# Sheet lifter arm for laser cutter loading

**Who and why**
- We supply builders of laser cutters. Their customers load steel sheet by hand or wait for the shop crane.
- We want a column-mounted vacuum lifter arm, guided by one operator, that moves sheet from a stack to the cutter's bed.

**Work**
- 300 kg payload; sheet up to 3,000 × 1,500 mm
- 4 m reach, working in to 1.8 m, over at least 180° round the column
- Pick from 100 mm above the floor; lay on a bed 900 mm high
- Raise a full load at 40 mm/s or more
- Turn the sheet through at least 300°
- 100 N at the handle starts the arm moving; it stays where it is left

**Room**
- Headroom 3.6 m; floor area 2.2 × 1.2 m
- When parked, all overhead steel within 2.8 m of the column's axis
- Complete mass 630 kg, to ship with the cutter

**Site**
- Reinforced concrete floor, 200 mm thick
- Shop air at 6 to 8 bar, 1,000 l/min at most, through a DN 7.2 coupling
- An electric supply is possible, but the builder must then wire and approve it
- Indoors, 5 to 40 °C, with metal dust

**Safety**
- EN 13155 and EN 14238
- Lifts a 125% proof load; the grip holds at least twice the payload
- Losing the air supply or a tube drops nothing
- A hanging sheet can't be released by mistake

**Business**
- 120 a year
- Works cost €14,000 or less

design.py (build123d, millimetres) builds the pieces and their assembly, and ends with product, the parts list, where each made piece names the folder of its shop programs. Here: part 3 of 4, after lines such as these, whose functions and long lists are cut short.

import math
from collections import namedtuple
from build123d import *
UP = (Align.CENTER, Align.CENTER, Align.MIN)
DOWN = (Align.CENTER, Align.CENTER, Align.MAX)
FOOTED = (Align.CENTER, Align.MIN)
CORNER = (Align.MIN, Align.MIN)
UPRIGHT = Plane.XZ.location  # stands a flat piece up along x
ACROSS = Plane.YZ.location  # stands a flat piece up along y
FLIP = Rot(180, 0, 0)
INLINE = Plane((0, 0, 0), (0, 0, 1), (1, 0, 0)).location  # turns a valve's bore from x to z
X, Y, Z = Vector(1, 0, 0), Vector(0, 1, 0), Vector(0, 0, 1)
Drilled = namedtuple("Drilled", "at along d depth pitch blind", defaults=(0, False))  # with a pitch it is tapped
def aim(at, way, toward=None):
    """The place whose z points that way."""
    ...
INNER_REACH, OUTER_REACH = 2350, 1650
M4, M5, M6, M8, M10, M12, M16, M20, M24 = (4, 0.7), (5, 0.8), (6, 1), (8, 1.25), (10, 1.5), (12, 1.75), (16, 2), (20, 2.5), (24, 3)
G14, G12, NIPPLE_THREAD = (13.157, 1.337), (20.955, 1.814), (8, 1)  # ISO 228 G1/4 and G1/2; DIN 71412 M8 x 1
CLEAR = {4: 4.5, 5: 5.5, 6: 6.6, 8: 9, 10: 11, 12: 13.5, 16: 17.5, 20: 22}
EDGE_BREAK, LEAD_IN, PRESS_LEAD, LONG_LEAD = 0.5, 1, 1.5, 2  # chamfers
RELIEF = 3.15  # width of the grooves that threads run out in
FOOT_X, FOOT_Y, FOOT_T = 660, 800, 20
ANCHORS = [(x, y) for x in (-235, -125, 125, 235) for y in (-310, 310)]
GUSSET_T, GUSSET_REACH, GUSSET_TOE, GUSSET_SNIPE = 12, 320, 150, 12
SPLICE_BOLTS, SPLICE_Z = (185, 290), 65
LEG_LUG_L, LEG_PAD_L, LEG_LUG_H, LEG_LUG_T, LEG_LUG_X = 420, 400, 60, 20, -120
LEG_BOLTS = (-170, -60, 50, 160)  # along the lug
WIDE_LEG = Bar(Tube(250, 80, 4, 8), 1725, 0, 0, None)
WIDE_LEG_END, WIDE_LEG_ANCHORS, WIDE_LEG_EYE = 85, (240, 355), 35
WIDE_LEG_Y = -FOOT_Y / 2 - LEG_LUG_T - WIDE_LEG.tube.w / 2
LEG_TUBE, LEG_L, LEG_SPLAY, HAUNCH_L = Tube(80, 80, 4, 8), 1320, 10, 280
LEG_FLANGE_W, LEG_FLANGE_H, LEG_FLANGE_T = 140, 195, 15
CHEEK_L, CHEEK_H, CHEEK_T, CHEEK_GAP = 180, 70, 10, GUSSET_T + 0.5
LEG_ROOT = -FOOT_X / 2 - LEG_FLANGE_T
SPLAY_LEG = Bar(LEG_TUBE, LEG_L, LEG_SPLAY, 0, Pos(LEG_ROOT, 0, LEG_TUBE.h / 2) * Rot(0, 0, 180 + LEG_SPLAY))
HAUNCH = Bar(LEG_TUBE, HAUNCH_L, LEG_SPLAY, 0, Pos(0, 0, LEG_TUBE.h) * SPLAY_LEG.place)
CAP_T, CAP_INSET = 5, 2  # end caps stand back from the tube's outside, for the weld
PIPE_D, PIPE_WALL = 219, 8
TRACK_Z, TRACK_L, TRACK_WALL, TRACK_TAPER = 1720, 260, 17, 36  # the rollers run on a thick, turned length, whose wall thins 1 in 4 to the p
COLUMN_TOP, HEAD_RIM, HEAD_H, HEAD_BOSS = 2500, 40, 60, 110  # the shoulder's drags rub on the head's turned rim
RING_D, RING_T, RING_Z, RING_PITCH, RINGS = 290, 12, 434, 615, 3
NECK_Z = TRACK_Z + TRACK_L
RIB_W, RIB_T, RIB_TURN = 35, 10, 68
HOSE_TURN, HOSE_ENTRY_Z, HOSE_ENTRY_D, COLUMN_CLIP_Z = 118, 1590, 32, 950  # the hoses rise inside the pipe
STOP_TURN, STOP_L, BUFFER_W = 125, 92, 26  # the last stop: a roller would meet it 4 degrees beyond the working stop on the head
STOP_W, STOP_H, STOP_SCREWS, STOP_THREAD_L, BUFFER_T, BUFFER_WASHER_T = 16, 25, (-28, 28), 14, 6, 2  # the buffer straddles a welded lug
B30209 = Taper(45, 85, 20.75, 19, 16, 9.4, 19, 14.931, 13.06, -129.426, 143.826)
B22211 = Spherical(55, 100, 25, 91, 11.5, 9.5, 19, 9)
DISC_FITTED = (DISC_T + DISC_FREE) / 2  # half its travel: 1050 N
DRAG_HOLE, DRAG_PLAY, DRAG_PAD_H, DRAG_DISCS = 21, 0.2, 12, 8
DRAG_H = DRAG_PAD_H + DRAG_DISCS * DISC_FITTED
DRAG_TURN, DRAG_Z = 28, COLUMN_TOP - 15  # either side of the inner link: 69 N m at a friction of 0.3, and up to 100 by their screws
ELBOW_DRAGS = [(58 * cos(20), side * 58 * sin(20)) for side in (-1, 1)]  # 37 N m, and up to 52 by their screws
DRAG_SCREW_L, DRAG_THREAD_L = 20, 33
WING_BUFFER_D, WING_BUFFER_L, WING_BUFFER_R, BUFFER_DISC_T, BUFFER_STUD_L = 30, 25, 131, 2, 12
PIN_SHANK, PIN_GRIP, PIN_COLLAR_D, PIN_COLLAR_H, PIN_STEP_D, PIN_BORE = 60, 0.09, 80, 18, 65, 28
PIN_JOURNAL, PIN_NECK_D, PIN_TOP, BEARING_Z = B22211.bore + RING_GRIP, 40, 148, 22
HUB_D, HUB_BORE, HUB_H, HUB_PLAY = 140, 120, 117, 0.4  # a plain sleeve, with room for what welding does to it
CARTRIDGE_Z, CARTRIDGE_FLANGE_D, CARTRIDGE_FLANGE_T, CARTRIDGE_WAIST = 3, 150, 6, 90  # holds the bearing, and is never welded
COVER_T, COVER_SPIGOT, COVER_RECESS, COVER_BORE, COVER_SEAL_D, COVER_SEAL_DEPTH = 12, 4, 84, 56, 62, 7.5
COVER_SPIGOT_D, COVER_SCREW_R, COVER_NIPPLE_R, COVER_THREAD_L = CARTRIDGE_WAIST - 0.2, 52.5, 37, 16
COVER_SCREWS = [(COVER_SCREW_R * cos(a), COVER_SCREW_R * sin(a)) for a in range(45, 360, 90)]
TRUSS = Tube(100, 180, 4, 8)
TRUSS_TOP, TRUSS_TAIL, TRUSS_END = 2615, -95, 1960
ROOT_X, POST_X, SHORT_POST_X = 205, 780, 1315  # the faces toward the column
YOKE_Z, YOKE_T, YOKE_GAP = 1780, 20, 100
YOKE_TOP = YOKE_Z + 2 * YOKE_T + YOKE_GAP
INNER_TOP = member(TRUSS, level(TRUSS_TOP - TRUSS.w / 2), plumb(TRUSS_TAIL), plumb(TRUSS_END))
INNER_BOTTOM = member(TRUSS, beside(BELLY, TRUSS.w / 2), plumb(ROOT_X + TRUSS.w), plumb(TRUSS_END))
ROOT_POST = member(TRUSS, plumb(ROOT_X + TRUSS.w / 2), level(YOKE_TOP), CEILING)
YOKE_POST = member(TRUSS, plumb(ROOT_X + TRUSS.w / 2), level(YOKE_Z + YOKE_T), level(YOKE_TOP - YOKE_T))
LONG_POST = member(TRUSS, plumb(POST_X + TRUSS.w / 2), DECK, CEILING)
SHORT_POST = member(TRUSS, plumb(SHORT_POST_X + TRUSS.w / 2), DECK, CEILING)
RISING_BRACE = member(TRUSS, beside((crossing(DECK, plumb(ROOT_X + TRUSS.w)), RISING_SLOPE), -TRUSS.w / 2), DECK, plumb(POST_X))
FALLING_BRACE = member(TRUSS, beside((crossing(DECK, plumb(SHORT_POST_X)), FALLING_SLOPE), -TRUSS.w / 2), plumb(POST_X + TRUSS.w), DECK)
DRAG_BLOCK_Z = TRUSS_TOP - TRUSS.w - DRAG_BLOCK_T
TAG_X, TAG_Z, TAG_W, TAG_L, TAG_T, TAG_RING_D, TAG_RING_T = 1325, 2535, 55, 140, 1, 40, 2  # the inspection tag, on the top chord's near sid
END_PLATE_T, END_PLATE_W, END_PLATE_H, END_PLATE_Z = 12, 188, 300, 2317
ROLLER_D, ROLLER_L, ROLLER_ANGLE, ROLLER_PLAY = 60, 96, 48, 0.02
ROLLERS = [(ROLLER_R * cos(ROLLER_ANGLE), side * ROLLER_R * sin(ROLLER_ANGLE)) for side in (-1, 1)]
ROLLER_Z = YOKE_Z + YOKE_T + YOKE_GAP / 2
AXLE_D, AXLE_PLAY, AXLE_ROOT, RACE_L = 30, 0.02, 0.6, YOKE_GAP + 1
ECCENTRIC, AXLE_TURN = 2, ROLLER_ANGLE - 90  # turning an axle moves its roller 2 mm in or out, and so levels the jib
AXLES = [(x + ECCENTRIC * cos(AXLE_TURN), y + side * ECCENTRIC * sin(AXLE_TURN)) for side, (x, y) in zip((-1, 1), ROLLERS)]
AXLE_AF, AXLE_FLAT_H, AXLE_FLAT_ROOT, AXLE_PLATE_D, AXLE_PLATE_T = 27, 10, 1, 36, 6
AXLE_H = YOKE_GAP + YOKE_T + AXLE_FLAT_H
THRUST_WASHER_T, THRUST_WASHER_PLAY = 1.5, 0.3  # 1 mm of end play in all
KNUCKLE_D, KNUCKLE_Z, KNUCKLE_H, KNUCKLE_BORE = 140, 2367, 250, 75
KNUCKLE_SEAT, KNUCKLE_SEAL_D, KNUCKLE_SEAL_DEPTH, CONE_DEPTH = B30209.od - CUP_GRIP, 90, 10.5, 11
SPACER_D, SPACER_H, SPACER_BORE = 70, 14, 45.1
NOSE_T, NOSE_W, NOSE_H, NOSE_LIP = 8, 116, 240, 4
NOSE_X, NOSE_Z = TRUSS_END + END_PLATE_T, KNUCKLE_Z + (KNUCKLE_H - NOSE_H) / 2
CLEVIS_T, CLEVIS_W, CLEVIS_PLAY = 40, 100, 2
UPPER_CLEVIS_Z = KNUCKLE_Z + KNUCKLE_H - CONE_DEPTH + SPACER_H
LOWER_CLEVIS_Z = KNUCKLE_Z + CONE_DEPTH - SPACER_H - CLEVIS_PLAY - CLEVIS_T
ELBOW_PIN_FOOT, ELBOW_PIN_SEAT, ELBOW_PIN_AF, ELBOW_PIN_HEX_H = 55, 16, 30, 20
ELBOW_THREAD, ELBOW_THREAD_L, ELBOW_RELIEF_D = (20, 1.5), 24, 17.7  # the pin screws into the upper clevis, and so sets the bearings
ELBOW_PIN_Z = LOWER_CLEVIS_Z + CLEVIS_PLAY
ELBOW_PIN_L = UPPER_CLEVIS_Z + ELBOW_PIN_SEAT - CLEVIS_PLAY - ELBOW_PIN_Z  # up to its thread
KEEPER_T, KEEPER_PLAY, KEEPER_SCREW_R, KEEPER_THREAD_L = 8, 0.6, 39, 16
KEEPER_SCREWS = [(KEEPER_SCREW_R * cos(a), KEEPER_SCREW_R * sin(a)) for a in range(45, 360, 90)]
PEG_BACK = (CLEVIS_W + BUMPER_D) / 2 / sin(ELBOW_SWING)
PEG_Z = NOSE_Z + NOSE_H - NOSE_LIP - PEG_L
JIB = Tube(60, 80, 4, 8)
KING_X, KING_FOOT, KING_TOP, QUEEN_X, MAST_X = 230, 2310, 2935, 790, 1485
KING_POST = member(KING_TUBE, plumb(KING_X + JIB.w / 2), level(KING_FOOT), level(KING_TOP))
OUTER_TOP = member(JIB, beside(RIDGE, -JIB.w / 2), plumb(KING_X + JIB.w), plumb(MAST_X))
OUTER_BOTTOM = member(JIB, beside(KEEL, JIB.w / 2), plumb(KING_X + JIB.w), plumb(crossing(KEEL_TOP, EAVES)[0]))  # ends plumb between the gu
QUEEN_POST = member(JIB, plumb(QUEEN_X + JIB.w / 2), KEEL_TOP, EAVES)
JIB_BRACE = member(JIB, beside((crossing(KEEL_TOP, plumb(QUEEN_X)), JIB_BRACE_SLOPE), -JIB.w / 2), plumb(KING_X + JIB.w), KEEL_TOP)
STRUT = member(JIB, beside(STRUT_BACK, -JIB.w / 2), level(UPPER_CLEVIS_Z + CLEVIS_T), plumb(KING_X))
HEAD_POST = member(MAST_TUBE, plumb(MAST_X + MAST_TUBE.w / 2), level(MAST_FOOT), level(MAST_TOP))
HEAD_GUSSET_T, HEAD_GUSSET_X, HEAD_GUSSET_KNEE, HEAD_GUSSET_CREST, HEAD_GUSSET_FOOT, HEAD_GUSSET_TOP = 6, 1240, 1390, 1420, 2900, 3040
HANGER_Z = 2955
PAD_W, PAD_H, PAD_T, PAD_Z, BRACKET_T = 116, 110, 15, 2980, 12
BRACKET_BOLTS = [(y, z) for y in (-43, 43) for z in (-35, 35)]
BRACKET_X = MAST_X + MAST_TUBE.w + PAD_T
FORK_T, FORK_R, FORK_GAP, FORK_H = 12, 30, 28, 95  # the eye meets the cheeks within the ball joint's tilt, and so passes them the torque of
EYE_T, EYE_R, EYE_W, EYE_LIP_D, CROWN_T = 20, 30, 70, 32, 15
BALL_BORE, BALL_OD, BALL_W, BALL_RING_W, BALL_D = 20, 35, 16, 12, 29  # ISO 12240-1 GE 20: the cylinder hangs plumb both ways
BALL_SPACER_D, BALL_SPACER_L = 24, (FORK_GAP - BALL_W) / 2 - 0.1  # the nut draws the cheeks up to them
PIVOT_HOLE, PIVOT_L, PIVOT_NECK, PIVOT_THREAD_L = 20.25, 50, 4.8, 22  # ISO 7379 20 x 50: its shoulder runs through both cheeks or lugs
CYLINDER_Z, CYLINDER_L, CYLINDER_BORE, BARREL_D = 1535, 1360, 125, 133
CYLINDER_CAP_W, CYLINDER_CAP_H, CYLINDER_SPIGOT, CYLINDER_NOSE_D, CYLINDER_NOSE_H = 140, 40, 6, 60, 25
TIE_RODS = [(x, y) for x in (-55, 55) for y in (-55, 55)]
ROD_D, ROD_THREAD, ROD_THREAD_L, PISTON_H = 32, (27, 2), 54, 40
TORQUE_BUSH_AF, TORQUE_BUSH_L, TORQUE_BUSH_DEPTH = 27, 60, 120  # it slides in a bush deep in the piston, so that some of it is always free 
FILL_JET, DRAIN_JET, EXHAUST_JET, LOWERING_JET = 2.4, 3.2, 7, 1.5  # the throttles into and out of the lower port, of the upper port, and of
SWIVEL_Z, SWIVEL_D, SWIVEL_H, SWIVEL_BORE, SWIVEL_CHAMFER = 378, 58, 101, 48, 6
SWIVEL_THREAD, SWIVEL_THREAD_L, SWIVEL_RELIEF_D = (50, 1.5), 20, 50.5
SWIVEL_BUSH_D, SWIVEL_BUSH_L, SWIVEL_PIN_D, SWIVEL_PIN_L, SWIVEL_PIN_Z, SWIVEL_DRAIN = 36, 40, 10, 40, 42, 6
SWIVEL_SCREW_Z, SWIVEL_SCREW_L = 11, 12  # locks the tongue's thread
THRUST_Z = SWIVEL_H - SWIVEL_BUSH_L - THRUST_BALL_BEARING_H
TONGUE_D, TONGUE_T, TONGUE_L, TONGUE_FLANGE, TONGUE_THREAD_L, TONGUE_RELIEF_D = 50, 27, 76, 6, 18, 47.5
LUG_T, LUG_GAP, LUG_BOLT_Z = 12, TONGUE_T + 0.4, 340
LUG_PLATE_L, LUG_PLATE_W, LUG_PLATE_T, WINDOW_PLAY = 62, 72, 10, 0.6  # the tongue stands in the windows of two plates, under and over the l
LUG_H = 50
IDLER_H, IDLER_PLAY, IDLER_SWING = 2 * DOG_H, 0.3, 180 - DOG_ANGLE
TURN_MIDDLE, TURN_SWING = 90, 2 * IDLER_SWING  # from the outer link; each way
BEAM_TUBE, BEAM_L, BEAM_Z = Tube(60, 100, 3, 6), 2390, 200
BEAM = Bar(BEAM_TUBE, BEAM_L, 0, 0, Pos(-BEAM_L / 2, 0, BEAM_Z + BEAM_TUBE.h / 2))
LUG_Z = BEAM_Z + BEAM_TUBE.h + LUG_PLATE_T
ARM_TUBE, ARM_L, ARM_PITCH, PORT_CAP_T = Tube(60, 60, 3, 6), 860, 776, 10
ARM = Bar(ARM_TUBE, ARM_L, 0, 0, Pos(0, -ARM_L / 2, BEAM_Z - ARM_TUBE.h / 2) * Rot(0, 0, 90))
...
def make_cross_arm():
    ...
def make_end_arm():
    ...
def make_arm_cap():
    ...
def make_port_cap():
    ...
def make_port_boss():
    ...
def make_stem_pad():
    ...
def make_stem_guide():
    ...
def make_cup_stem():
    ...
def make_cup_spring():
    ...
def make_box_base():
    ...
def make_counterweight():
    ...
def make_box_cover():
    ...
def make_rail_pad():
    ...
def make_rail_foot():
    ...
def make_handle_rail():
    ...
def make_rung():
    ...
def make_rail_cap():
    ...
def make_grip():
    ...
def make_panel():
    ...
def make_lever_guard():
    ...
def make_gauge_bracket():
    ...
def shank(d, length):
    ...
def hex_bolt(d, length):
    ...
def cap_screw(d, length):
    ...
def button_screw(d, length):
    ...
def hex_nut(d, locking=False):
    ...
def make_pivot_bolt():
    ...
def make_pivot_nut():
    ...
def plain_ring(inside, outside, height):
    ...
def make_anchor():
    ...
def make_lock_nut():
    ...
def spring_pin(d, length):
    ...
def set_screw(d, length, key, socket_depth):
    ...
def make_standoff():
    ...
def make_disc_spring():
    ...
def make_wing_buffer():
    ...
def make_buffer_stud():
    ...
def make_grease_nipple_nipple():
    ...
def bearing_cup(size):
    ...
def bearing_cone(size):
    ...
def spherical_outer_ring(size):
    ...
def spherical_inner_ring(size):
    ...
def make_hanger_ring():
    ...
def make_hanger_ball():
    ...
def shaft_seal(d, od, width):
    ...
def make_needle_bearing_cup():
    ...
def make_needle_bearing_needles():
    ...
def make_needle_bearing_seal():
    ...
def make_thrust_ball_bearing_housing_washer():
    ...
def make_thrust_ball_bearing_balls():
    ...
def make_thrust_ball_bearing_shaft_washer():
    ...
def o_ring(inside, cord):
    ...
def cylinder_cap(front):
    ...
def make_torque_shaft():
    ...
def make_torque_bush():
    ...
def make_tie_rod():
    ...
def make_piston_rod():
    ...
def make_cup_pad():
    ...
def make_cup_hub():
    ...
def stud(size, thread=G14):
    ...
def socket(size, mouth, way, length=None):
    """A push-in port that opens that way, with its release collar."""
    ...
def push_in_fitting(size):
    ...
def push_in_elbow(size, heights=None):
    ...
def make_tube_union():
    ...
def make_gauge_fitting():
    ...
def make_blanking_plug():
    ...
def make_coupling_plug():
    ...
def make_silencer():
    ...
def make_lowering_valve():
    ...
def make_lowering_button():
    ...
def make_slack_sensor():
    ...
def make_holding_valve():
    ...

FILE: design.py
def make_exhaust_valve():
    with BuildPart() as valve:  # empties the holding valve's pilot on the spot; its silencer toward +x
        stud(PUSH_8)
        round_step(20, 5.5, 17)
        with Locations(aim((0, 0, EXHAUST_SIDE), X)):
            round_step(10, 0, 24)
        socket(PUSH_8, (0, 0, EXHAUST_L), Z)
        bore(PUSH_8.way, -7, EXHAUST_L)
    return valve.part


def make_ball_valve_mini_body():
    with BuildPart() as body:
        with BuildSketch(Plane.YZ.offset(BALL_VALVE_MINI_MALE - BALL_VALVE_MINI_L / 2)):
            Circle(BALL_VALVE_MINI_AF / 2 - 0.5)
        extrude(amount=BALL_VALVE_MINI_L - BALL_VALVE_MINI_MALE - 1)
        with BuildSketch(Plane.YZ.offset(BALL_VALVE_MINI_L / 2)):
            RegularPolygon(BALL_VALVE_MINI_AF / 2, 6, major_radius=False)
        extrude(amount=-BALL_VALVE_MINI_DEEP - 2)
        with BuildSketch(Plane.YZ.offset(BALL_VALVE_MINI_MALE - BALL_VALVE_MINI_L / 2)):  # a second hexagon, to screw the male end in
            RegularPolygon(BALL_VALVE_MINI_AF / 2, 6, major_radius=False)
        extrude(amount=5)
        with BuildSketch(Plane.YZ.offset(-BALL_VALVE_MINI_L / 2)):
            Circle(BALL_VALVE_MINI_D / 2)
        extrude(amount=BALL_VALVE_MINI_MALE + 1)
        chamfer(body.edges().group_by(Axis.X)[0], 0.06 * BALL_VALVE_MINI_D)
        Cylinder(BALL_VALVE_MINI_STEM / 2 + 2.5, 0.62 * BALL_VALVE_MINI_H, align=(Align.CENTER, Align.CENTER, Align.MIN))  # the stem's neck
        with Locations(Rotation(0, 90, 0)):
            Cylinder(BALL_VALVE_MINI_BORE / 2, BALL_VALVE_MINI_L, mode=Mode.SUBTRACT)
        with Locations(Location(((BALL_VALVE_MINI_L - BALL_VALVE_MINI_DEEP) / 2, 0, 0), (0, 90, 0))):
            Cylinder(BALL_VALVE_MINI_D / 2, BALL_VALVE_MINI_DEEP, mode=Mode.SUBTRACT)
        Sphere(BALL_VALVE_MINI_BALL / 2 + 0.15, mode=Mode.SUBTRACT)
        Cylinder(BALL_VALVE_MINI_STEM / 2 + 0.1, BALL_VALVE_MINI_H, align=(Align.CENTER, Align.CENTER, Align.MIN), mode=Mode.SUBTRACT)
    return body.part


def make_ball_valve_mini_handle():
    low = 0.62 * BALL_VALVE_MINI_H + 0.3
    with BuildPart() as handle:
        Sphere(BALL_VALVE_MINI_BALL / 2)
        Cylinder(BALL_VALVE_MINI_STEM / 2, low + 1, align=(Align.CENTER, Align.CENTER, Align.MIN))
        with Locations(Rotation(0, 90, 0)):
            Cylinder(BALL_VALVE_MINI_BORE / 2, BALL_VALVE_MINI_L, mode=Mode.SUBTRACT)
        with BuildSketch(Plane.XY.offset(low)):
            Circle(BALL_VALVE_MINI_STEM / 2 + 2.5)
            SlotOverall(BALL_VALVE_MINI_REACH, 5.5)
        extrude(amount=BALL_VALVE_MINI_H - low)
        fillet(handle.faces().sort_by(Axis.Z)[-1].edges(), 0.8)
        with Locations((0, 0, BALL_VALVE_MINI_H)):  # the screw that holds it on the stem
            Cylinder(2.2, 2.4, mode=Mode.SUBTRACT)
            with Locations((0, 0, -0.7)):
                Cylinder(2, 1.2)
                Box(2.6, 0.6, 1.4, mode=Mode.SUBTRACT)
    return handle.part


def make_regulator():
    with BuildPart() as regulator:  # its back toward +x, its ports along y, the bowl below
        Box(REGULATOR_DEPTH, REGULATOR_W, REGULATOR_H)
        fillet(regulator.edges().filter_by(Axis.Z), 4)
        round_step(REGULATOR_W - 2, REGULATOR_H / 2, 80)  # bonnet and setting knob
        round_step(REGULATOR_W - 6, -68, -REGULATOR_H / 2)  # guarded bowl
        fillet(rims(regulator, (REGULATOR_W - 2, 80), (REGULATOR_W - 6, -68)), 6)
        round_step(10, -80, -68)  # drain
        with Locations(aim((-REGULATOR_DEPTH / 2, 0, 0), -X)):  # its gauge
            round_step(27, 0, 8)
            bore(24, 7, 8)
        with Locations((0, 0, -42)), PolarLocations(REGULATOR_W / 2 - 3, 8):
            Box(4, 6, 26, mode=Mode.SUBTRACT)  # the guard's windows
        drill([*(tapped((0, side * REGULATOR_W / 2, 0), -side * Y, G14, 11) for side in (-1, 1)), Drilled((0, -REGULATOR_W / 2, 0), Y, 8, REGULATOR_W),
               *(Drilled((-REGULATOR_DEPTH / 2, y, z), X, CLEAR[4], REGULATOR_DEPTH) for y, z in REGULATOR_SCREWS)])
    return regulator.part


def air_unit(toward_beam, away):
    """An ejector or a vacuum valve: push-in ports toward +y and -y, and a silencer or breather toward -y."""
    with BuildPart() as unit:
        with BuildSketch():
            SlotCenterToCenter(2 * UNIT_SCREWS[1], 14, rotation=90)
            holes(CLEAR[5], [(0, y) for y in UNIT_SCREWS])
        extrude(amount=UNIT_EAR)
        Box(UNIT_W, 2 * (UNIT_REACH - PUSH_8.insert), UNIT_H, align=UP)
        with Locations(aim((UNIT_PORT_X, 0, UNIT_HIGH), -Y)):
            round_step(14, 0, UNIT_REACH)
        for side, ports in ((1, toward_beam), (-1, away)):
            for x, z in ports:
                socket(PUSH_8, (x, side * UNIT_REACH, z), side * Y)
    return unit.part


def make_hand_valve():
    with BuildPart() as valve:  # hangs under z = 0
        Box(80, 32, VALVE_DEPTH, align=DOWN)
        fillet(valve.edges().filter_by(Axis.Z), 3)
        round_step(VALVE_NECK, 0, LEVER_PIVOT + 3)
        with Locations((0, 0, LEVER_PIVOT)):
            Sphere(8.1, mode=Mode.SUBTRACT)
        with Locations(aim((0, 16, -VALVE_DEPTH / 2), Y)):
            Cone(7, 5, 16, align=UP)  # exhaust silencer
        drill([*(tapped((x, 0, 0), -Z, M5, 12) for x in VALVE_SCREWS), *(tapped((x, 0, -VALVE_DEPTH), Z, G14, 11) for x in VALVE_PORTS)])
    return valve.part


def panel_case(ports):
    with BuildPart() as case:  # hangs under z = 0
        Box(CASE_L, CASE_W, CASE_DEPTH, align=DOWN)
        fillet(case.edges().filter_by(Axis.Z), 4)
        for x in ports:
            socket(PUSH_8, (x, 0, -CASE_DEPTH - PUSH_8.length), -Z)
        drill([tapped((x, 0, 0), -Z, M5, 12) for x in VALVE_SCREWS])
    return case.part


def make_vacuum_alarm():
    with BuildPart() as alarm:
        add(panel_case(ALARM_PORTS))
        with Locations(aim((0, CASE_W / 2, -CASE_DEPTH / 2), -Y)), PolarLocations(6, 6):
            Cylinder(1.5, 3, align=UP, mode=Mode.SUBTRACT)  # the sounder's grille
        with Locations(aim((CASE_L / 4, CASE_W / 2, -CASE_DEPTH / 2), Y)):
            round_step(12, 0, 2)  # the mute key
    return alarm.part


def make_valve_lever():
    with BuildPart() as lever:
        Sphere(8)
        round_step(8, 0, LEVER_L)
        with Locations((0, 0, LEVER_L)):
            Sphere(15)
    return lever.part


def make_gauge_case():
    with BuildPart() as case:
        shank(G14[0], 11)
        Box(14, 14, 8, align=UP)
        round_step(47, 8, 35.5)
        round_step(49, 29.5, 35.5)
        bore(44, 30.5, 31)
        bore(42, 31, 35.5)  # the bezel grips the dial's rim
        bore(2.5, -11, 2)
    return case.part


def make_gauge_dial():
    with BuildPart() as dial:
        with BuildSketch(Plane.XY.offset(30.5)):
            Circle(22)
            with PolarLocations(18, 11, -45, 270, endpoint=True):
                Rectangle(3, 0.6, mode=Mode.SUBTRACT)
            with Locations(Rot(0, 0, 135)):
                Polygon((-1.2, -5), (1.2, -5), (0, 15), align=None, mode=Mode.SUBTRACT)
        extrude(amount=0.5)
    return dial.part


# Bought: what holds the hoses

def grommet(hole, wall):
    with BuildPart() as ring:
        round_step(hole, -wall, 0)
        round_step(hole + 5, 0, 2)
        round_step(hole + 5, -wall - 2, -wall)
        bore(hole - 5, -wall - 2, 2)
    return ring.part


def make_hose_clip():
    with BuildPart() as clip:  # its screw at the origin, the hoses along y
        with BuildSketch(Plane.XZ):
            with Locations((-CLIP_SCREW, 0)):
                Rectangle(CLIP_SCREW + CLIP_W / 2, CLIP_T, align=CORNER)
            with Locations((-CLIP_SCREW, CLIP_LIFT)):
                SlotCenterToCenter(HOSE_D, 2 * CLIP_LIFT + 0.4)
                SlotCenterToCenter(HOSE_D, HOSE_D + 0.4, mode=Mode.SUBTRACT)
        extrude(amount=CLIP_W / 2, both=True)
        split(bisect_by=Plane.XY)
        bore(CLEAR[4], 0, CLIP_T)
    return clip.part


def band(tube, rise, length, thickness):
    """A strap along x round a tube, and round the hoses that lie on its +y side."""
    with BuildPart() as strap:
        with BuildSketch(Plane.YZ):
            for grown, mode in ((thickness, Mode.ADD), (0, Mode.SUBTRACT)):
                with Locations((rise / 2, 0)):
                    RectangleRounded(tube.w + rise + 2 * grown, tube.h + 2 * grown, tube.r + grown, mode=mode)
        extrude(amount=length)
    return strap.part


def make_cylinder_tie():
    with BuildPart() as tie:  # round a tie rod at the origin and the two hoses beside it
        with BuildSketch():
            for grown, mode in ((TIE_T, Mode.ADD), (0, Mode.SUBTRACT)):
                with BuildSketch(mode=mode) as loop:
                    with Locations((0, 0), (-HOSE_D / 2, -24), (HOSE_D / 2, -24)):
                        Circle(HOSE_D / 2 + grown)
                    Polygon((-6 - grown, 0), (-HOSE_D - grown, -24), (-6, -30 - grown), (6, -30 - grown), (HOSE_D + grown, -24), (6 + grown, 0), align=None)
        extrude(amount=TIE_W)
    return tie.part


def make_coil_tie():
    with BuildPart() as tie:
        with BuildSketch():
            RectangleRounded(BUNDLE_W + 2 * TIE_T, BUNDLE_H + 2 * TIE_T, HOSE_D / 2 + TIE_T)
            RectangleRounded(BUNDLE_W, BUNDLE_H, HOSE_D / 2, mode=Mode.SUBTRACT)
        extrude(amount=TIE_W / 2, both=True)
    return tie.part


def make_tag():
    with BuildPart() as tag:  # hangs from its hole at the origin
        with BuildSketch():
            with Locations((0, TAG_RING_D / 2 - TAG_L)):
                RectangleRounded(TAG_W, TAG_L, 6, align=FOOTED)
            holes(CLEAR[4], [(0, 0)])
        extrude(amount=TAG_T)
    return tag.part


if __name__ == "__main__":
    quarter_turns = [Rot(0, 0, a) for a in (0, 180, 270)]
    rib_places = [Rot(0, 0, RIB_TURN + 90 * k) * Pos((PIPE_D + RIB_W) / 2, 0, 0) for k in range(4)]
    gusset_place = Pos(PIPE_D / 2, GUSSET_T / 2, FOOT_T) * UPRIGHT
    lug_z = FOOT_T + LEG_LUG_H / 2
    stop = Rot(0, 0, STOP_TURN) * aim((PIPE_D / 2, 0, ROLLER_Z), X, Z)
    stop_washers = [stop * Pos(x, 0, STOP_H + BUFFER_T) for x in STOP_SCREWS]
    head_stop = Rot(0, 0, STOP_TURN) * aim((PIPE_D / 2, 0, DRAG_Z), X, Z)
    drag_block = INNER * Pos(0, 0, DRAG_BLOCK_Z)
    wing_buffers = [drag_block * aim(hole.at, -hole.along, Z) for hole in WING_HOLES]
    unions = [aim(place, (5, 0, -1), Y) for place in UNIONS]
    inlet = Pos(-(GUSSET_T + REGULATOR_DEPTH) / 2, INLET_Y, INLET_Z)
    inlet_valve = inlet * aim((0, REGULATOR_W / 2 + BALL_VALVE_MINI_L / 2 - BALL_VALVE_MINI_MALE, 0), Y, -X)
    branch = inlet * aim((0, -REGULATOR_W / 2, 0), -Y, -X)
    hose_entry = Rot(0, 0, HOSE_TURN) * aim((PIPE_D / 2, 0, HOSE_ENTRY_Z), X, Z)
    cartridge = INNER * Pos(0, 0, COLUMN_TOP + CARTRIDGE_Z)
    hub = cartridge * Pos(0, 0, CARTRIDGE_FLANGE_T)
    hub_top = hub * Pos(0, 0, HUB_H)
    shoulder_bearing = Pos(0, 0, COLUMN_TOP + BEARING_Z + B22211.b / 2)
    truss, jib = INNER * UPRIGHT, OUTER * UPRIGHT
    axles = [INNER * Pos(x, y, YOKE_Z + YOKE_T) * Rot(0, 0, side * AXLE_TURN) for side, (x, y) in zip((-1, 1), ROLLERS)]
    axle_plates = [INNER * Pos(x, y, YOKE_Z) * FLIP for x, y in AXLES]
    rollers = [axle * Pos(0, 0, THRUST_WASHER_T + THRUST_WASHER_PLAY) for axle in axles]
    needle_places = [roller * end for roller in rollers for end in (Pos(0, 0, LEAD_IN), Pos(0, 0, ROLLER_L - LEAD_IN) * FLIP)]  # seals outward
    regulator = INNER * Pos(ROOT_X - REGULATOR_DEPTH / 2, REGULATOR_Y, REGULATOR_Z)
    regulator_in = regulator * aim((0, REGULATOR_W / 2, 0), Y, X)
    regulator_out = regulator * aim((0, -REGULATOR_W / 2, 0), -Y, Z)
    knuckle = INNER * Pos(INNER_REACH, 0, KNUCKLE_Z)
    knuckle_ends = [knuckle, knuckle * Pos(0, 0, KNUCKLE_H) * FLIP]  # z points into the housing
    elbow_bearings = [end * Pos(0, 0, CONE_DEPTH + B30209.t) * FLIP for end in knuckle_ends]
    keeper = OUTER * Pos(0, 0, LOWER_CLEVIS_Z) * FLIP
    drags = [*(INNER * Rot(0, 0, side * DRAG_TURN) * aim((PIPE_D / 2 + DRAG_H, 0, DRAG_Z), -X, Z) for side in (-1, 1)),
             *(OUTER * Pos(x, y, KNUCKLE_Z - DRAG_H) for x, y in ELBOW_DRAGS)]  # the foot of each stack
    discs = [drag * Pos(0, 0, (k + k % 2) * DISC_FITTED) * Rot(180 * k, 0, 0) for drag in drags for k in range(DRAG_DISCS)]
    hanger = LIFT * aim((0, 0, HANGER_Z), -Y, X)
    hanger_bolt = hanger * Pos(0, 0, FORK_GAP / 2 + FORK_T)
    lug_bolt = FRAME * aim((-LUG_GAP / 2 - LUG_T, 0, LUG_BOLT_Z), -X, Y)
    pivot_washers = [hanger_bolt * Pos(0, 0, -FORK_GAP - 2 * FORK_T) * FLIP, lug_bolt * Pos(0, 0, -LUG_GAP - 2 * LUG_T) * FLIP]
    cylinder = LIFT * Pos(0, 0, CYLINDER_Z)
    rear_cap = cylinder * Pos(0, 0, CYLINDER_L) * FLIP
    lowering = cylinder * aim(CYLINDER_PORT, X, -Z)
    sensor = lowering * aim(LOWERING_OUTLET, X, -Y)
    holding_valve = sensor * Pos(0, 0, SENSOR_L)
    exhaust_valve = holding_valve * aim(HOLDING_PILOT, -X, Z)
    rod_end = LIFT * Rot(0, 0, TURN_MIDDLE) * Pos(0, 0, SWIVEL_Z)
    swivel = FRAME * Pos(0, 0, SWIVEL_Z)

    thrust_bearing = swivel * Pos(0, 0, SWIVEL_H - SWIVEL_BUSH_L) * FLIP
    arms = [FRAME * Pos(x, 0, 0) for x in ARMS]
    stems = [FRAME * Pos(x, y, 0) for x, y in CUPS]
    arm_z = ARM_Z + ARM_TUBE.h / 2
    arm_elbows = [arm * aim((0, -ARM_L / 2 - PORT_CAP_T, arm_z), -Y, Z) for arm in arms]
    bosses = [*(arm * aim((0, -BEAM_TUBE.w / 2, PORT_Z), -Y, Z) for arm in arms), FRAME * aim((GAUGE_PORT_X, BEAM_TUBE.w / 2, PORT_Z), Y, Z)]
    arm_valves = [boss * Pos(0, 0, BOSS_H + BALL_VALVE_MINI_L / 2 - BALL_VALVE_MINI_MALE) for boss in bosses[:4]]
    boxes = [arm * Pos(0, BOX_Y, BEAM_Z + BOX_BASE_T) for arm in arms]
    ejectors, vacuum_valves = ([box * Pos(x, 0, 0) for box in boxes] for x in (-UNIT_X, UNIT_X))
    rail_pads = [FRAME * aim((x, BEAM_TUBE.w / 2, RAIL_Z), Y, X) for x in (-RAIL_X, RAIL_X)]
    grip = FRAME * Pos(0, *RAIL_END) * Rot(-GRIP_DROOP, 0, 0)
    hand_valves = [PANEL * Pos(x, LEVER_Y, 0) for x in LEVERS]  # suction, lift
    valve_ports = [valve * Pos(x, 0, -VALVE_DEPTH) * FLIP for valve in hand_valves for x in VALVE_PORTS]
    alarm, interlock = (PANEL * Pos(0, y, 0) for y in (ALARM_Y, INTERLOCK_Y))
    alarm_ports, interlock_ports = ([case * Pos(x, 0, -CASE_DEPTH) * FLIP for x in ports] for case, ports in ((alarm, ALARM_PORTS), (interlock, INTERLOCK_PORTS)))
    gauge_bracket = alarm * Pos(0, 0, PANEL_T)
    gauge = gauge_bracket * GAUGE_LEAF * aim((0, GAUGE_UP, 0), -Z, -X)
    gauge_fitting = gauge * Pos(0, 0, -GAUGE_BRACKET_T) * FLIP
    panel_grommet = PANEL * Pos(0, GAUGE_TUBE_Y, PANEL_T)
    coil_ties = [FACING * aim(COIL[k], ahead, ahead.cross(Z)) for k in COIL_TIES for ahead in [Vector(COIL[k + 1]) - Vector(COIL[k - 1])]]
    narrow_ports = [*(valve * Pos(0, 0, BALL_VALVE_MINI_L / 2) for valve in arm_valves), bosses[4] * Pos(0, 0, BOSS_H), *valve_ports[:2], valve_ports[5]]
    leg_bolts = [aim((LEG_LUG_X + x, LEG_LUG_T - FOOT_Y / 2, lug_z), Y, X) for x in LEG_BOLTS]
    ball_valves = [*arm_valves, inlet_valve]
    clips = [Rot(0, 0, HOSE_TURN) * aim((PIPE_D / 2, 0, COLUMN_CLIP_Z), X, -Y),
             *(truss * INNER_TOP.place * aim(hole.at, Y, -Z) for hole in INNER_TOP_HOLES[:2]), *(jib * OUTER_TOP.place * aim(hole.at, Y, -Z) for hole in OUTER_TOP_HOLES[:2])]
    nipples = [hub_top * Pos(0, COVER_NIPPLE_R, COVER_T), knuckle * aim(KNUCKLE_HOLES[0].at, X), swivel * aim(SWIVEL_HOLES[0].at, X), *(axle * Pos(ECCENTRIC, 0, AXLE_H) for axle in axles)]
    tag = truss * INNER_TOP.place * Pos(INNER_TOP_HOLES[-1].at)

    def copies(piece, places):
        return [place * piece for place in places]

    assembly = Compound(children=[
        BASE * make_foot_plate(),  # Foot plate-1
        Pos(0, 0, FOOT_T) * make_column_pipe(),  # Column pipe-1
        Pos(0, 0, TRACK_Z) * make_column_track(),  # Column track-1
        Pos(0, 0, NECK_Z) * make_column_neck(),  # Column neck-1
        *copies(make_gusset(), [turn * gusset_place for turn in quarter_turns]),  # Gusset
        Rot(0, 0, 90) * gusset_place * make_inlet_gusset(),  # Inlet gusset-1
        *copies(make_column_ring(), [Pos(0, 0, RING_Z + k * RING_PITCH) for k in range(RINGS)]),  # Column ring
        *copies(make_foot_rib(), [Pos(0, 0, FOOT_T) * place for place in rib_places]),  # Foot rib
        *copies(make_rib(), [Pos(0, 0, RING_Z + RING_T + k * RING_PITCH) * place for k in range(RINGS - 1) for place in rib_places]),  # Rib
        Pos(0, 0, COLUMN_TOP) * make_column_head(),  # Column head-1
        head_stop * make_head_stop(),  # Head stop-1
        Pos(LEG_LUG_X, LEG_LUG_T - FOOT_Y / 2, lug_z) * UPRIGHT * make_leg_lug(),  # Leg lug-1
        Pos(LEG_LUG_X, -FOOT_Y / 2, lug_z) * UPRIGHT * make_leg_pad(),  # Leg pad-1
        Pos(WIDE_LEG_END - WIDE_LEG.length, WIDE_LEG_Y, WIDE_LEG.tube.h / 2) * make_wide_leg(),  # Wide leg-1
        *copies(plain_ring(17, 30, WASHER_T), leg_bolts),  # Leg washer
        *copies(hex_bolt(16, 40), [place * Pos(0, 0, WASHER_T) for place in leg_bolts]),  # Leg bolt
        SPLAY_LEG.place * make_splay_leg(),  # Splay leg-1
        HAUNCH.place * make_haunch(),  # Haunch-1
        HAUNCH.place * Pos(HAUNCH_L, 0, 0) * ACROSS * make_haunch_cap(),  # Haunch cap-1
        Pos(LEG_ROOT, 0, LEG_FLANGE_H / 2) * ACROSS * make_leg_flange(),  # Leg flange-1
        *copies(make_leg_cheek(), [Pos(-FOOT_X / 2, y, SPLICE_Z) * UPRIGHT for y in (-CHEEK_GAP / 2, CHEEK_GAP / 2 + CHEEK_T)]),  # Leg cheek
        *copies(hex_bolt(16, 55), [aim((-r, -CHEEK_GAP / 2 - CHEEK_T, SPLICE_Z), -Y, X) for r in SPLICE_BOLTS]),  # Splice bolt
        *copies(hex_nut(16, True), [aim((-r, CHEEK_GAP / 2 + CHEEK_T, SPLICE_Z), Y, X) for r in SPLICE_BOLTS]),  # Splice nut
        *copies(make_anchor(), [Pos(x, y, 0) for x, y in ANCHORS]),  # Anchor
        *copies(plain_ring(21, 37, WASHER_T), [Pos(x, y, FOOT_T) for x, y in ANCHORS]),  # Washer
        *copies(hex_nut(20), [Pos(x, y, FOOT_T + WASHER_T) for x, y in ANCHORS]),  # Anchor nut
        stop * make_swing_stop(),  # Swing stop-1
        stop * Pos(0, 0, BUFFER_T) * make_stop_buffer(),  # Stop buffer-1
        *copies(plain_ring(8.4, 24, BUFFER_WASHER_T), stop_washers),  # Stop washer
        *copies(button_screw(8, 20), [place * Pos(0, 0, BUFFER_WASHER_T) for place in stop_washers]),  # Stop screw
        hose_entry * grommet(HOSE_ENTRY_D, PIPE_WALL + 2),  # Grommet-1
        *copies(make_regulator(), [inlet, regulator]),  # Regulator
        *copies(cap_screw(4, 60), [place * aim((-REGULATOR_DEPTH / 2, y, z), -X) for place in (inlet, regulator) for y, z in REGULATOR_SCREWS]),  # Regulator screw
        inlet_valve * Pos(0, 0, BALL_VALVE_MINI_L / 2) * make_coupling_plug(),  # Coupling plug-1
        branch * push_in_elbow(PUSH_12, BRANCH_PORTS),  # Branch elbow-1
        *copies(make_tube_union(), unions),  # Tube union

        Pos(0, 0, COLUMN_TOP) * make_shoulder_pin(),  # Shoulder pin-1
        shoulder_bearing * spherical_inner_ring(B22211),  # Shoulder inner ring-1
        shoulder_bearing * spherical_outer_ring(B22211),  # Shoulder outer ring-1
        shoulder_bearing * Pos(0, 0, B22211.b / 2) * make_lock_nut(),  # Lock nut-1
        cartridge * make_shoulder_cartridge(),  # Shoulder cartridge-1
        hub * make_shoulder_hub(),  # Shoulder hub-1
        cartridge * Pos(0, 0, LEAD_IN) * shaft_seal(PIN_COLLAR_D, B22211.od, 10),  # Shoulder seal-1
        hub_top * make_shoulder_cover(),  # Shoulder cover-1
        hub_top * Pos(0, 0, COVER_T - COVER_SEAL_DEPTH + 7) * FLIP * shaft_seal(PIN_NECK_D, COVER_SEAL_D, 7),  # Cover seal-1
        *copies(cap_screw(6, 25), [hub_top * Pos(x, y, COVER_T) for x, y in COVER_SCREWS]),  # Cover screw
        *copies(make_grease_nipple_nipple(), nipples),  # Grease nipple

        truss * INNER_TOP.place * make_inner_top_chord(),  # Inner top chord-1
        truss * INNER_BOTTOM.place * make_inner_bottom_chord(),  # Inner bottom chord-1
        truss * ROOT_POST.place * make_root_post(),  # Root post-1
        truss * YOKE_POST.place * make_yoke_post(),  # Yoke post-1
        truss * LONG_POST.place * make_long_post(),  # Long post-1
        truss * SHORT_POST.place * make_short_post(),  # Short post-1
        truss * RISING_BRACE.place * make_rising_brace(),  # Rising brace-1
        truss * FALLING_BRACE.place * make_falling_brace(),  # Falling brace-1
        truss * INNER_TOP.place * Pos(-CAP_T, 0, 0) * ACROSS * make_chord_cap(),  # Chord cap-1
        drag_block * make_drag_block(),  # Drag block-1
        *copies(make_wing_buffer(), wing_buffers),  # Wing buffer
        *copies(make_buffer_stud(), wing_buffers),  # Buffer stud
        INNER * Pos(TRUSS_END, 0, END_PLATE_Z + END_PLATE_H / 2) * ACROSS * make_end_plate(),  # End plate-1
        *copies(make_nose_side(), [INNER * Pos(NOSE_X, y, NOSE_Z) * UPRIGHT for y in (-NOSE_W / 2, NOSE_W / 2 + NOSE_T)]),  # Nose side
        *copies(make_nose_deck(), [INNER * Pos(NOSE_X, 0, NOSE_Z + z) for z in (NOSE_LIP, NOSE_H - NOSE_LIP - NOSE_T)]),  # Nose deck
        INNER * Pos(INNER_REACH - PEG_BACK, 0, PEG_Z) * make_stop_peg(),  # Stop peg-1
        INNER * Pos(INNER_REACH - PEG_BACK, 0, PEG_Z) * make_bumper(),  # Bumper-1
        INNER * Pos(0, 0, YOKE_Z) * make_lower_yoke_plate(),  # Lower yoke plate-1
        INNER * Pos(0, 0, YOKE_TOP - YOKE_T) * make_upper_yoke_plate(),  # Upper yoke plate-1
        *copies(make_roller(), rollers),  # Roller
        *copies(make_needle_bearing_cup(), needle_places),  # Needle cup
        *copies(make_needle_bearing_needles(), needle_places),  # Needles
        *copies(make_needle_bearing_seal(), needle_places),  # Needle seal
        *copies(plain_ring(AXLE_D + 0.2, 52, THRUST_WASHER_T), [roller * Pos(0, 0, z) for roller in rollers for z in (-THRUST_WASHER_T - THRUST_WASHER_PLAY, ROLLER_L + THRUST_WASHER_PLAY)]),  # Thrust washer
        *copies(make_roller_axle(), axles),  # Roller axle
        *copies(make_axle_plate(), axle_plates),  # Axle plate
        *copies(hex_bolt(12, 25), [place * Pos(0, 0, AXLE_PLATE_T) for place in axle_plates]),  # Axle bolt
        regulator_in * push_in_fitting(CHECK_12),  # Check fitting-1
        regulator_out * push_in_elbow(PUSH_12),  # Wide elbow-1
        truss * INNER_TOP.place * Pos(INNER_WRAP[0] - TRUSS_TAIL, 0, 0) * band(TRUSS, WRAP_RISE, INNER_WRAP[1] - INNER_WRAP[0], WRAP_T),  # Inner hose wrap-1
        tag * make_tag(),  # Tag-1
        tag * Pos(0, 0, TAG_T) * plain_ring(CLEAR[4], TAG_RING_D, TAG_RING_T),  # Tag washer-1
        tag * Pos(0, 0, TAG_T + TAG_RING_T) * button_screw(4, 8),  # Tag screw-1

        knuckle * make_elbow_housing(),  # Elbow housing-1
        *copies(bearing_cup(B30209), elbow_bearings),  # Elbow cup
        *copies(bearing_cone(B30209), elbow_bearings),  # Elbow cone
        *copies(shaft_seal(SPACER_D, KNUCKLE_SEAL_D, 10), [end * Pos(0, 0, KNUCKLE_SEAL_DEPTH - 10) for end in knuckle_ends]),  # Elbow seal
        *copies(make_elbow_spacer(), [end * Pos(0, 0, CONE_DEPTH - SPACER_H) for end in knuckle_ends]),  # Elbow spacer
        OUTER * Pos(0, 0, ELBOW_PIN_Z) * make_elbow_pin(),  # Elbow pin-1
        keeper * make_keeper(),  # Keeper-1
        *copies(button_screw(8, 20), [keeper * Pos(x, y, KEEPER_T) for x, y in KEEPER_SCREWS]),  # Keeper screw
        *copies(make_disc_spring(), discs),  # Disc spring
        *copies(make_drag_pad(), [drag * Pos(0, 0, DRAG_H - DRAG_PAD_H) for drag in drags]),  # Drag pad
        *copies(set_screw(M24[0], DRAG_SCREW_L, 12, 8), [drag * Pos(0, 0, -DRAG_SCREW_L) * FLIP for drag in drags]),  # Drag screw

        OUTER * Pos(0, 0, UPPER_CLEVIS_Z) * make_upper_clevis(),  # Upper clevis-1
        OUTER * Pos(0, 0, LOWER_CLEVIS_Z) * make_lower_clevis(),  # Lower clevis-1
        jib * KING_POST.place * make_king_post(),  # King post-1
        jib * KING_POST.place * Pos(KING_POST.length, 0, 0) * ACROSS * make_king_post_cap(),  # King post cap-1
        jib * OUTER_TOP.place * make_outer_top_chord(),  # Outer top chord-1
        jib * OUTER_BOTTOM.place * make_outer_bottom_chord(),  # Outer bottom chord-1
        jib * QUEEN_POST.place * make_queen_post(),  # Queen post-1
        jib * JIB_BRACE.place * make_jib_brace(),  # Jib brace-1
        jib * STRUT.place * make_strut(),  # Strut-1
        jib * HEAD_POST.place * make_head_post(),  # Head post-1
        jib * HEAD_POST.place * Pos(HEAD_POST.length, 0, 0) * ACROSS * make_head_post_cap(),  # Head post cap-1
        *copies(make_head_gusset(), [OUTER * Pos(MAST_X, y, HEAD_GUSSET_FOOT) * UPRIGHT for y in (-JIB.h / 2, JIB.h / 2 + HEAD_GUSSET_T)]),  # Head gusset
        jib * OUTER_TOP.place * Pos(OUTER_WRAP[0] - KING_X - JIB.w, 0, 0) * band(JIB, WRAP_RISE, OUTER_WRAP[1] - OUTER_WRAP[0], WRAP_T),  # Outer hose wrap-1
        *copies(make_hose_clip(), clips),  # Hose clip
        *copies(button_screw(4, 8), [clip * Pos(0, 0, CLIP_T) for clip in clips]),  # Clip screw

        OUTER * Pos(BRACKET_X - PAD_T, 0, PAD_Z) * ACROSS * make_hanger_pad(),  # Hanger pad-1
        OUTER * Pos(BRACKET_X, 0, PAD_Z) * ACROSS * make_bracket_plate(),  # Bracket plate-1
        *copies(make_bracket_cheek(), [LIFT * Pos(0, y, HANGER_Z) * UPRIGHT for y in (-FORK_GAP / 2, FORK_GAP / 2 + FORK_T)]),  # Bracket cheek
        *copies(hex_bolt(12, 25), [OUTER * aim((BRACKET_X + BRACKET_T, y, PAD_Z + z), X, Z) for y, z in BRACKET_BOLTS]),  # Bracket bolt
        hanger * Pos(0, 0, -EYE_T / 2) * make_hanger_eye(),  # Hanger eye-1
        hanger * make_hanger_ring(),  # Hanger ring-1
        hanger * make_hanger_ball(),  # Hanger ball-1
        *copies(make_ball_spacer(), [hanger * Pos(0, 0, z) for z in (BALL_W / 2, -BALL_W / 2 - BALL_SPACER_L)]),  # Ball spacer
        cylinder * Pos(0, 0, CYLINDER_L) * make_crown_plate(),  # Crown plate-1
        *copies(cap_screw(12, 35), [cylinder * Pos(x, y, CYLINDER_L + CROWN_T) for x, y in TIE_RODS]),  # Crown screw

        cylinder * Pos(0, 0, CYLINDER_CAP_H) * plain_ring(CYLINDER_BORE, BARREL_D, CYLINDER_L - 2 * CYLINDER_CAP_H),  # Cylinder barrel-1
        cylinder * cylinder_cap(True),  # Front cap-1
        rear_cap * cylinder_cap(False),  # Rear cap-1
        *copies(make_tie_rod(), [cylinder * Pos(x, y, 0) for x, y in TIE_RODS]),  # Tie rod
        cylinder * Pos(0, 0, 3 - CYLINDER_NOSE_H) * plain_ring(ROD_D, ROD_SEAL_D, ROD_SEAL_H),  # Rod seal-1
        cylinder * Pos(0, 0, ROD_BUSH_Z) * plain_ring(ROD_D + 0.05, ROD_BUSH_D, ROD_BUSH_L),  # Rod bush-1
        rear_cap * make_torque_shaft(),  # Torque shaft-1
        cylinder * make_piston_rod(),  # Piston rod-1
        cylinder * Pos(0, 0, PISTON_Z + PISTON_H - TORQUE_BUSH_DEPTH) * make_torque_bush(),  # Torque bush-1
        *copies(plain_ring(PISTON_GROOVE, CYLINDER_BORE, PISTON_SEAL_H), [cylinder * Pos(0, 0, PISTON_Z + z) for z in PISTON_SEALS]),  # Piston seal
        rear_cap * aim(CYLINDER_PORT, X) * make_silencer(),  # Silencer-1
        lowering * make_lowering_valve(),  # Lowering valve-1
        lowering * Pos(0, 0, LOWERING_L) * make_lowering_button(),  # Lowering button-1
        sensor * make_slack_sensor(),  # Slack sensor-1
        holding_valve * make_holding_valve(),  # Holding valve-1
        exhaust_valve * make_exhaust_valve(),  # Exhaust valve-1
        *copies(make_cylinder_tie(), [cylinder * Pos(*TIE_RODS[2], z) for z in CYLINDER_TIES]),  # Cylinder tie

        swivel * make_swivel_body(),  # Swivel body-1

        swivel * Pos(0, 0, SWIVEL_H - SWIVEL_BUSH_L) * plain_ring(ROD_D + 0.05, SWIVEL_BUSH_D, SWIVEL_BUSH_L),  # Swivel bush-1
        thrust_bearing * make_thrust_ball_bearing_housing_washer(),  # Upper race-1
        thrust_bearing * make_thrust_ball_bearing_balls(),  # Thrust balls-1
        thrust_bearing * make_thrust_ball_bearing_shaft_washer(),  # Lower race-1
        rod_end * Pos(0, 0, THRUST_Z) * make_rod_nut(),  # Rod nut-1
        rod_end * aim((0, 0, SWIVEL_PIN_Z), X) * spring_pin(SWIVEL_PIN_D, SWIVEL_PIN_L),  # Spring pin-1
        rod_end * Rot(0, 0, 180) * Pos(0, 0, TONGUE_THREAD_L + IDLER_PLAY) * make_idler_dog(),  # Idler dog-1
        swivel * make_swivel_tongue(),  # Swivel tongue-1
        swivel * aim((SWIVEL_D / 2 - EDGE_BREAK, 0, SWIVEL_SCREW_Z), X) * set_screw(M6[0], SWIVEL_SCREW_L, 3, 3.5),  # Swivel screw-1
        *copies(make_lug_plate(), [FRAME * Pos(0, 0, LUG_Z + z) for z in (-LUG_PLATE_T, LUG_H)]),  # Lug plate
        *copies(make_beam_lug(), [FRAME * Pos(x, 0, LUG_BOLT_Z) * ACROSS for x in (-LUG_GAP / 2 - LUG_T, LUG_GAP / 2)]),  # Beam lug
        *copies(make_pivot_bolt(), [hanger_bolt, lug_bolt]),  # Pivot bolt
        *copies(plain_ring(17, 30, WASHER_T), pivot_washers),  # Pivot washer
        *copies(make_pivot_nut(), [place * Pos(0, 0, WASHER_T) for place in pivot_washers]),  # Pivot nut

        FRAME * BEAM.place * make_main_beam(),  # Main beam-1
        *copies(make_beam_cap(), [FRAME * BEAM.place * Pos(x, 0, 0) * ACROSS for x in (-CAP_T, BEAM_L)]),  # Beam cap
        *copies(make_end_arm(), [arm * ARM.place for arm in (arms[0], arms[-1])]),  # End arm
        *copies(make_cross_arm(), [arm * ARM.place for arm in arms[1:-1]]),  # Cross arm
        *copies(make_arm_cap(), [arm * aim((0, ARM_L / 2, arm_z), Y, X) for arm in arms]),  # Arm cap
        *copies(make_port_cap(), [arm * aim((0, -ARM_L / 2, arm_z), -Y, X) for arm in arms]),  # Port cap
        *copies(make_port_boss(), bosses),  # Port boss
        *copies(make_stem_pad(), [stem * Pos(0, 0, ARM_Z - STEM_PAD_T) for stem in stems]),  # Stem pad
        *copies(make_stem_guide(), [stem * Pos(0, 0, GUIDE_Z) for stem in stems]),  # Stem guide
        *copies(o_ring(STEM_D, O_RING_CORD), [stem * Pos(0, 0, GUIDE_Z + O_RING_Z) for stem in stems]),  # Stem seal
        *copies(make_cup_stem(), [stem * Pos(0, 0, STEM_Z) for stem in stems]),  # Cup stem
        *copies(make_cup_spring(), [stem * Pos(0, 0, STEM_Z) for stem in stems]),  # Cup spring
        *copies(make_cup_hub(), [stem * Pos(0, 0, CUP_Z) for stem in stems]),  # Cup hub
        *copies(make_cup_pad(), [stem * Pos(0, 0, CUP_Z) for stem in stems]),  # Cup pad

        *copies(make_box_base(), [box * Pos(0, 0, -BOX_BASE_T) for box in boxes]),  # Box base
        *copies(air_unit((FEED_IN, FEED_OUT), (EJECTOR_LINK,)), ejectors),  # Ejector
        *copies(air_unit((PILOT_IN, PILOT_OUT, BEAM_PORT), (VALVE_LINK, ARM_PORT)), vacuum_valves),  # Vacuum valve
        *copies(cap_screw(5, 12), [unit * Pos(0, y, UNIT_EAR) for unit in ejectors + vacuum_valves for y in UNIT_SCREWS]),  # Unit screw
        *copies(make_blanking_plug(), [units[-1] * aim((x, UNIT_REACH, z), Y) for units, (x, z) in ((ejectors, FEED_OUT), (vacuum_valves, PILOT_OUT))]),  # Blanking plug
        *copies(make_standoff(), [box * Pos(0, y, 0) for box in boxes for y in STANDOFFS]),  # Standoff
        *copies(make_counterweight(), [box * Pos(0, 0, STANDOFF_L) for box in boxes]),  # Counterweight
        *copies(make_box_cover(), [box * Pos(0, 0, BOX_H - BOX_BASE_T) * FLIP for box in boxes]),  # Box cover
        *copies(cap_screw(8, 65), [box * Pos(0, y, BOX_H - BOX_BASE_T) for box in boxes for y in STANDOFFS]),  # Box screw
        *copies(make_ball_valve_mini_body(), [valve * INLINE for valve in ball_valves]),  # Ball valve
        *copies(make_ball_valve_mini_handle(), [valve * INLINE for valve in ball_valves]),  # Ball valve handle
        *copies(push_in_fitting(PUSH_8), narrow_ports),  # Narrow fitting
        *copies(push_in_fitting(PUSH_12), valve_ports[2:5]),  # Wide fitting
        *copies(push_in_elbow(PUSH_8), arm_elbows),  # Narrow elbow

        *copies(make_rail_pad(), rail_pads),  # Rail pad
        *copies(make_rail_foot(), [place * Pos(0, 0, RAIL_PAD_T) for place in rail_pads]),  # Rail foot
        *copies(hex_bolt(10, 20), [place * Pos(x, 0, RAIL_PAD_T + RAIL_FOOT_T) for place in rail_pads for x in RAIL_BOLTS]),  # Rail bolt
        *copies(make_handle_rail(), [FRAME * Pos(x, 0, 0) * ACROSS * RAIL.place for x in (-RAIL_X, RAIL_X)]),  # Handle rail
        *copies(make_rung(), [HANDLE * Pos(-RUNG.length / 2, y, 0) for y in RUNGS]),  # Rung
        *copies(make_rail_cap(), [grip * aim((x, 0, 0), Y, X) for x in (-RAIL_X, RAIL_X)]),  # Rail cap
        grip * Pos(0, RAIL_CAP_T, 0) * make_grip(),  # Grip-1
        PANEL * Pos(0, PANEL_FROM, 0) * make_panel(),  # Panel-1
        *copies(make_lever_guard(), [valve * Pos(0, 0, PANEL_T) for valve in hand_valves]),  # Lever guard
        hand_valves[0] * make_hand_valve(),  # Suction valve-1
        hand_valves[0] * Pos(0, 0, LEVER_PIVOT) * Rot(LEVER_SWING, 0, 0) * make_valve_lever(),  # Suction lever-1
        hand_valves[1] * make_hand_valve(),  # Lift valve-1
        hand_valves[1] * Pos(0, 0, LEVER_PIVOT) * make_valve_lever(),  # Lift lever-1
        *copies(cap_screw(5, 12), [valve * Pos(x, 0, PANEL_T + GUARD_T) for valve in hand_valves for x in VALVE_SCREWS]),  # Valve screw
        alarm * make_vacuum_alarm(),  # Vacuum alarm-1
        gauge_bracket * make_gauge_bracket(),  # Gauge bracket-1
        *copies(cap_screw(5, 12), [gauge_bracket * Pos(x, 0, GAUGE_BRACKET_T) for x in VALVE_SCREWS]),  # Alarm screw
        interlock * panel_case(INTERLOCK_PORTS),  # Release interlock-1
        *copies(cap_screw(5, 12), [interlock * Pos(x, 0, PANEL_T) for x in VALVE_SCREWS]),  # Case screw
        gauge * make_gauge_case(),  # Gauge-1
        gauge * make_gauge_dial(),  # Gauge dial-1
        gauge_fitting * make_gauge_fitting(),  # Gauge fitting-1
        panel_grommet * grommet(GAUGE_TUBE_HOLE, PANEL_T),  # Panel grommet-1
        *copies(band(RAIL_TUBE, 2 * HOSE_D + 2, TIE_W, TIE_T), [HANDLE * Plane((x, y, 0), Y, -X).location for x in (-RAIL_X, RAIL_X) for y in RAIL_TIES]),  # Rail tie
        *copies(make_coil_tie(), coil_ties),  # Coil tie
    ])

    def at(place, x=0, y=0, z=0):
        return [round(v, 3) for v in (place * Pos(x, y, z)).position]

    def way(place, direction):
        return [round(v, 6) for v in (place * Pos(Vector(direction).normalized())).position - place.position]

    def each(name, *numbers):
        """The copies with these numbers; with one number, all up to it."""
        return [f"{name}-{k}" for k in (numbers if len(numbers) > 1 else range(1, numbers[0] + 1))]

    def one(*names):
        return [f"{name}-1" for name in names]

    def made(names, material, finish="#d42e20 paint", **more):
        return {name: {"folder": name.lower().replace(" ", "_"), "material": material, "finish": finish, **more} for name in names}

    def bought(name, material, finish, grams, *threads, **more):
        return {"bought": name, "material": material, "finish": finish, "grams": grams, **({"threads": list(threads)} if threads else {}), **more}

    def thread(male, size, start, end):
        ends = [[0, 0, p] if isinstance(p, (int, float)) else list(p) for p in (start, end)]
        return {"male": male, "d": size[0], "pitch": size[1], "from": ends[0], "to": ends[1]}

    STUD, STACK_THREAD = thread(True, G14, 0, -7), thread(True, G12, 0, -STACK_STUD)
    CYLINDER = "non-rotating tie-rod air cylinder 125 x 1100, 32 mm rod M27 x 2, hollow over a hexagon torque shaft, G1/2 ports, cushioned, 6880 N pull at 6 bar"
    CUP = "flat vacuum suction cup 220 mm, nitrile on a steel disc, M14 x 1.5, with a 1.5 mm flow restrictor, 1700 N at -60 kPa"
    SUCTION = "5/2 hand lever valve G1/4, two detented positions, lever must be lifted to reach release, 10 bar"
    LIFTING = "5/3 hand lever valve G1/4, spring-centred, exhaust centre, 10 bar"
    LOWERING = f"manual exhaust valve in a swivelling elbow, G1/2 male to female, shrouded button, spring return, {LOWERING_JET} mm vent, 10 bar"
    BUFFER = "polyurethane stop buffer 30 x 25, 90 Shore A, on a steel disc with an M8 x 12 stud"
    THRUST, BALL_VALVE = "thrust ball bearing 51106, 30 x 47 x 11", "mini ball valve G1/4, male to female, T handle, 15 bar"
    GAUGE, NEEDLE = "back-entry pressure gauge 50, vacuum -1 to 0 bar, G1/4", "drawn cup needle bearing HK3022-RS, 30 x 37 x 22, sealed at one end"
    S22211, T30209 = "spherical roller bearing 22211, 55 x 100 x 25", "taper roller bearing 30209, 45 x 85 x 20.75"
    GE20 = "spherical plain bearing GE 20 UK, 20 x 35 x 16, PTFE-lined, tilts 9 degrees, 42 kN"
    RACE, PORT = ("bearing steel 100Cr6", "ground steel"), thread(False, G12, CYLINDER_PORT, Vector(CYLINDER_PORT) - 14 * X)
    TIE_THREADS = [thread(False, M12, (x, y, 0), (x, y, CYLINDER_CAP_H)) for x, y in TIE_RODS]
    VALVE_THREADS = [*(thread(False, M5, (x, 0, 0), (x, 0, -12)) for x in VALVE_SCREWS), *(thread(False, G14, (x, 0, -VALVE_DEPTH), (x, 0, 11 - VALVE_DEPTH)) for x in VALVE_PORTS)]

    pieces = {
        **made(["Gusset", "Inlet gusset", "Column ring", "Foot rib", "Rib", "Leg lug", "Leg pad", "Wide leg", "Splay leg", "Haunch", "Haunch cap", "Leg flange", "Leg cheek",
                "Chord cap", "King post cap", "Head post cap", "Box base", "Counterweight", "Rail pad", "Rung", "Rail cap", "Grip", "Lever guard", "Gauge bracket"], "mild steel S235"),
        **made(["Foot plate", "Column pipe", "Column neck", "Column head", "Head stop", "Swing stop", "Drag block", "Shoulder hub", "Shoulder cartridge",
                "Inner top chord", "Inner bottom chord", "Root post", "Yoke post", "Long post", "Short post", "Rising brace", "Falling brace",
                "End plate", "Nose side", "Nose deck", "Stop peg", "Lower yoke plate", "Upper yoke plate", "Elbow housing", "Lower clevis", "King post", "Outer top chord", "Outer bottom chord",
                "Queen post", "Jib brace", "Strut", "Head post", "Head gusset", "Hanger pad", "Bracket plate", "Bracket cheek", "Hanger eye", "Crown plate", "Beam lug", "Lug plate", "Main beam",
                "Beam cap", "End arm", "Cross arm", "Arm cap", "Port cap", "Port boss", "Rail foot", "Handle rail"], "structural steel S355"),
        **made(["Column track"], "alloy steel 42CrMo4"),
        **made(["Upper clevis"], "structural steel S355", threads=[thread(False, ELBOW_THREAD, ELBOW_PIN_SEAT, CLEVIS_T)]),
        **made(["Stem pad"], "structural steel S355", threads=[thread(False, GUIDE_THREAD, 0, STEM_PAD_T)]),
        **made(["Box cover", "Panel"], "steel DC01"),
        **made(["Bumper"], "rubber NBR", "black rubber"),
        **made(["Stop buffer"], "TPU", "#e6e2d8 rubber"),
        **made(["Drag pad"], "phenolic laminate", "#7a4a26 plastic"),
        **made(["Shoulder pin"], "alloy steel 42CrMo4", "ground steel"),
        **made(["Elbow pin"], "alloy steel 42CrMo4", "ground steel", threads=[thread(True, ELBOW_THREAD, ELBOW_PIN_L + RELIEF, ELBOW_PIN_L + ELBOW_THREAD_L)]),
        **made(["Roller axle"], "case-hardening steel 16MnCr5", "ground steel"),
        **made(["Roller"], "alloy steel 42CrMo4", "zinc steel"),
        **made(["Elbow spacer", "Ball spacer"], "steel C45", "zinc steel"),
        **made(["Keeper", "Axle plate"], "structural steel S355", "zinc steel"),
        **made(["Shoulder cover"], "aluminium 6061-T6"),
        **made(["Rod nut", "Idler dog"], "steel C45", "blackened steel"),
        **made(["Swivel body"], "steel C45", "blackened steel", threads=[thread(False, SWIVEL_THREAD, 0, SWIVEL_THREAD_L)]),
        **made(["Swivel tongue"], "steel C45", "zinc steel", threads=[thread(True, SWIVEL_THREAD, RELIEF, TONGUE_THREAD_L)]),
        **made(["Stem guide"], "brass C360", "brass", threads=[thread(True, GUIDE_THREAD, GUIDE_HEX_H + RELIEF, GUIDE_THREAD_TO)]),
        **made(["Cup stem"], "alloy steel 42CrMo4", "nickel"),
        **made(["Cup spring"], "stainless steel 304", "stainless steel"),
        **{name: {"bought": size} for name, size in {
            "Leg bolt": "ISO4017 M16x40", "Leg washer": "ISO7089 M16", "Splice bolt": "ISO4017 M16x55", "Splice nut": "ISO7040 M16", "Washer": "ISO7089 M20", "Anchor nut": "ISO4032 M20",
            "Stop screw": "ISO7380 M8x20", "Regulator screw": "ISO4762 M4x60", "Cover screw": "ISO4762 M6x25", "Keeper screw": "ISO7380 M8x20", "Clip screw": "ISO7380 M4x8",
            "Bracket bolt": "ISO4017 M12x25", "Crown screw": "ISO4762 M12x35", "Pivot washer": "ISO7089 M16", "Stem seal": "ORING 16x2", "Unit screw": "ISO4762 M5x12",
            "Tag screw": "ISO7380 M4x8", "Rail bolt": "ISO4017 M10x20", "Valve screw": "ISO4762 M5x12", "Alarm screw": "ISO4762 M5x12", "Axle bolt": "ISO4017 M12x25",
            "Swivel screw": "ISO4026 M6x12", "Drag screw": "ISO4026 M24x20", "Case screw": "ISO4762 M5x12"}.items()},
        "Box screw": {"bought": "ISO4762 M8x65", "finish": "zinc steel"},
        "Pivot bolt": bought("shoulder screw 20 x 50, M16, ISO 7379, 12.9", "alloy steel 12.9", "blackened steel", 223, thread(True, M16, -PIVOT_L - PIVOT_NECK, -PIVOT_L - PIVOT_THREAD_L)),
        "Pivot nut": bought("all-metal self-locking hexagon nut DIN 980, M16, class 10", "steel", "zinc steel", 36, thread(False, M16, 0, PIVOT_NUT_H)),
        "Stop washer": bought("large or penny washer ISO7093 M8, 24 x 2, zinc steel", "mild steel", "zinc steel", 6.2),
        "Disc spring": bought("disc spring DIN 2093 A, 20 x 10.2 x 1.1, 1520 N", "spring steel 51CrV4", "blackened steel", 2),
        "Wing buffer": bought(BUFFER, "TPU", "#d42e20 rubber", 19), "Buffer stud": bought(BUFFER, "steel", "zinc steel", 16, thread(True, M8, 0, -BUFFER_STUD_L)),
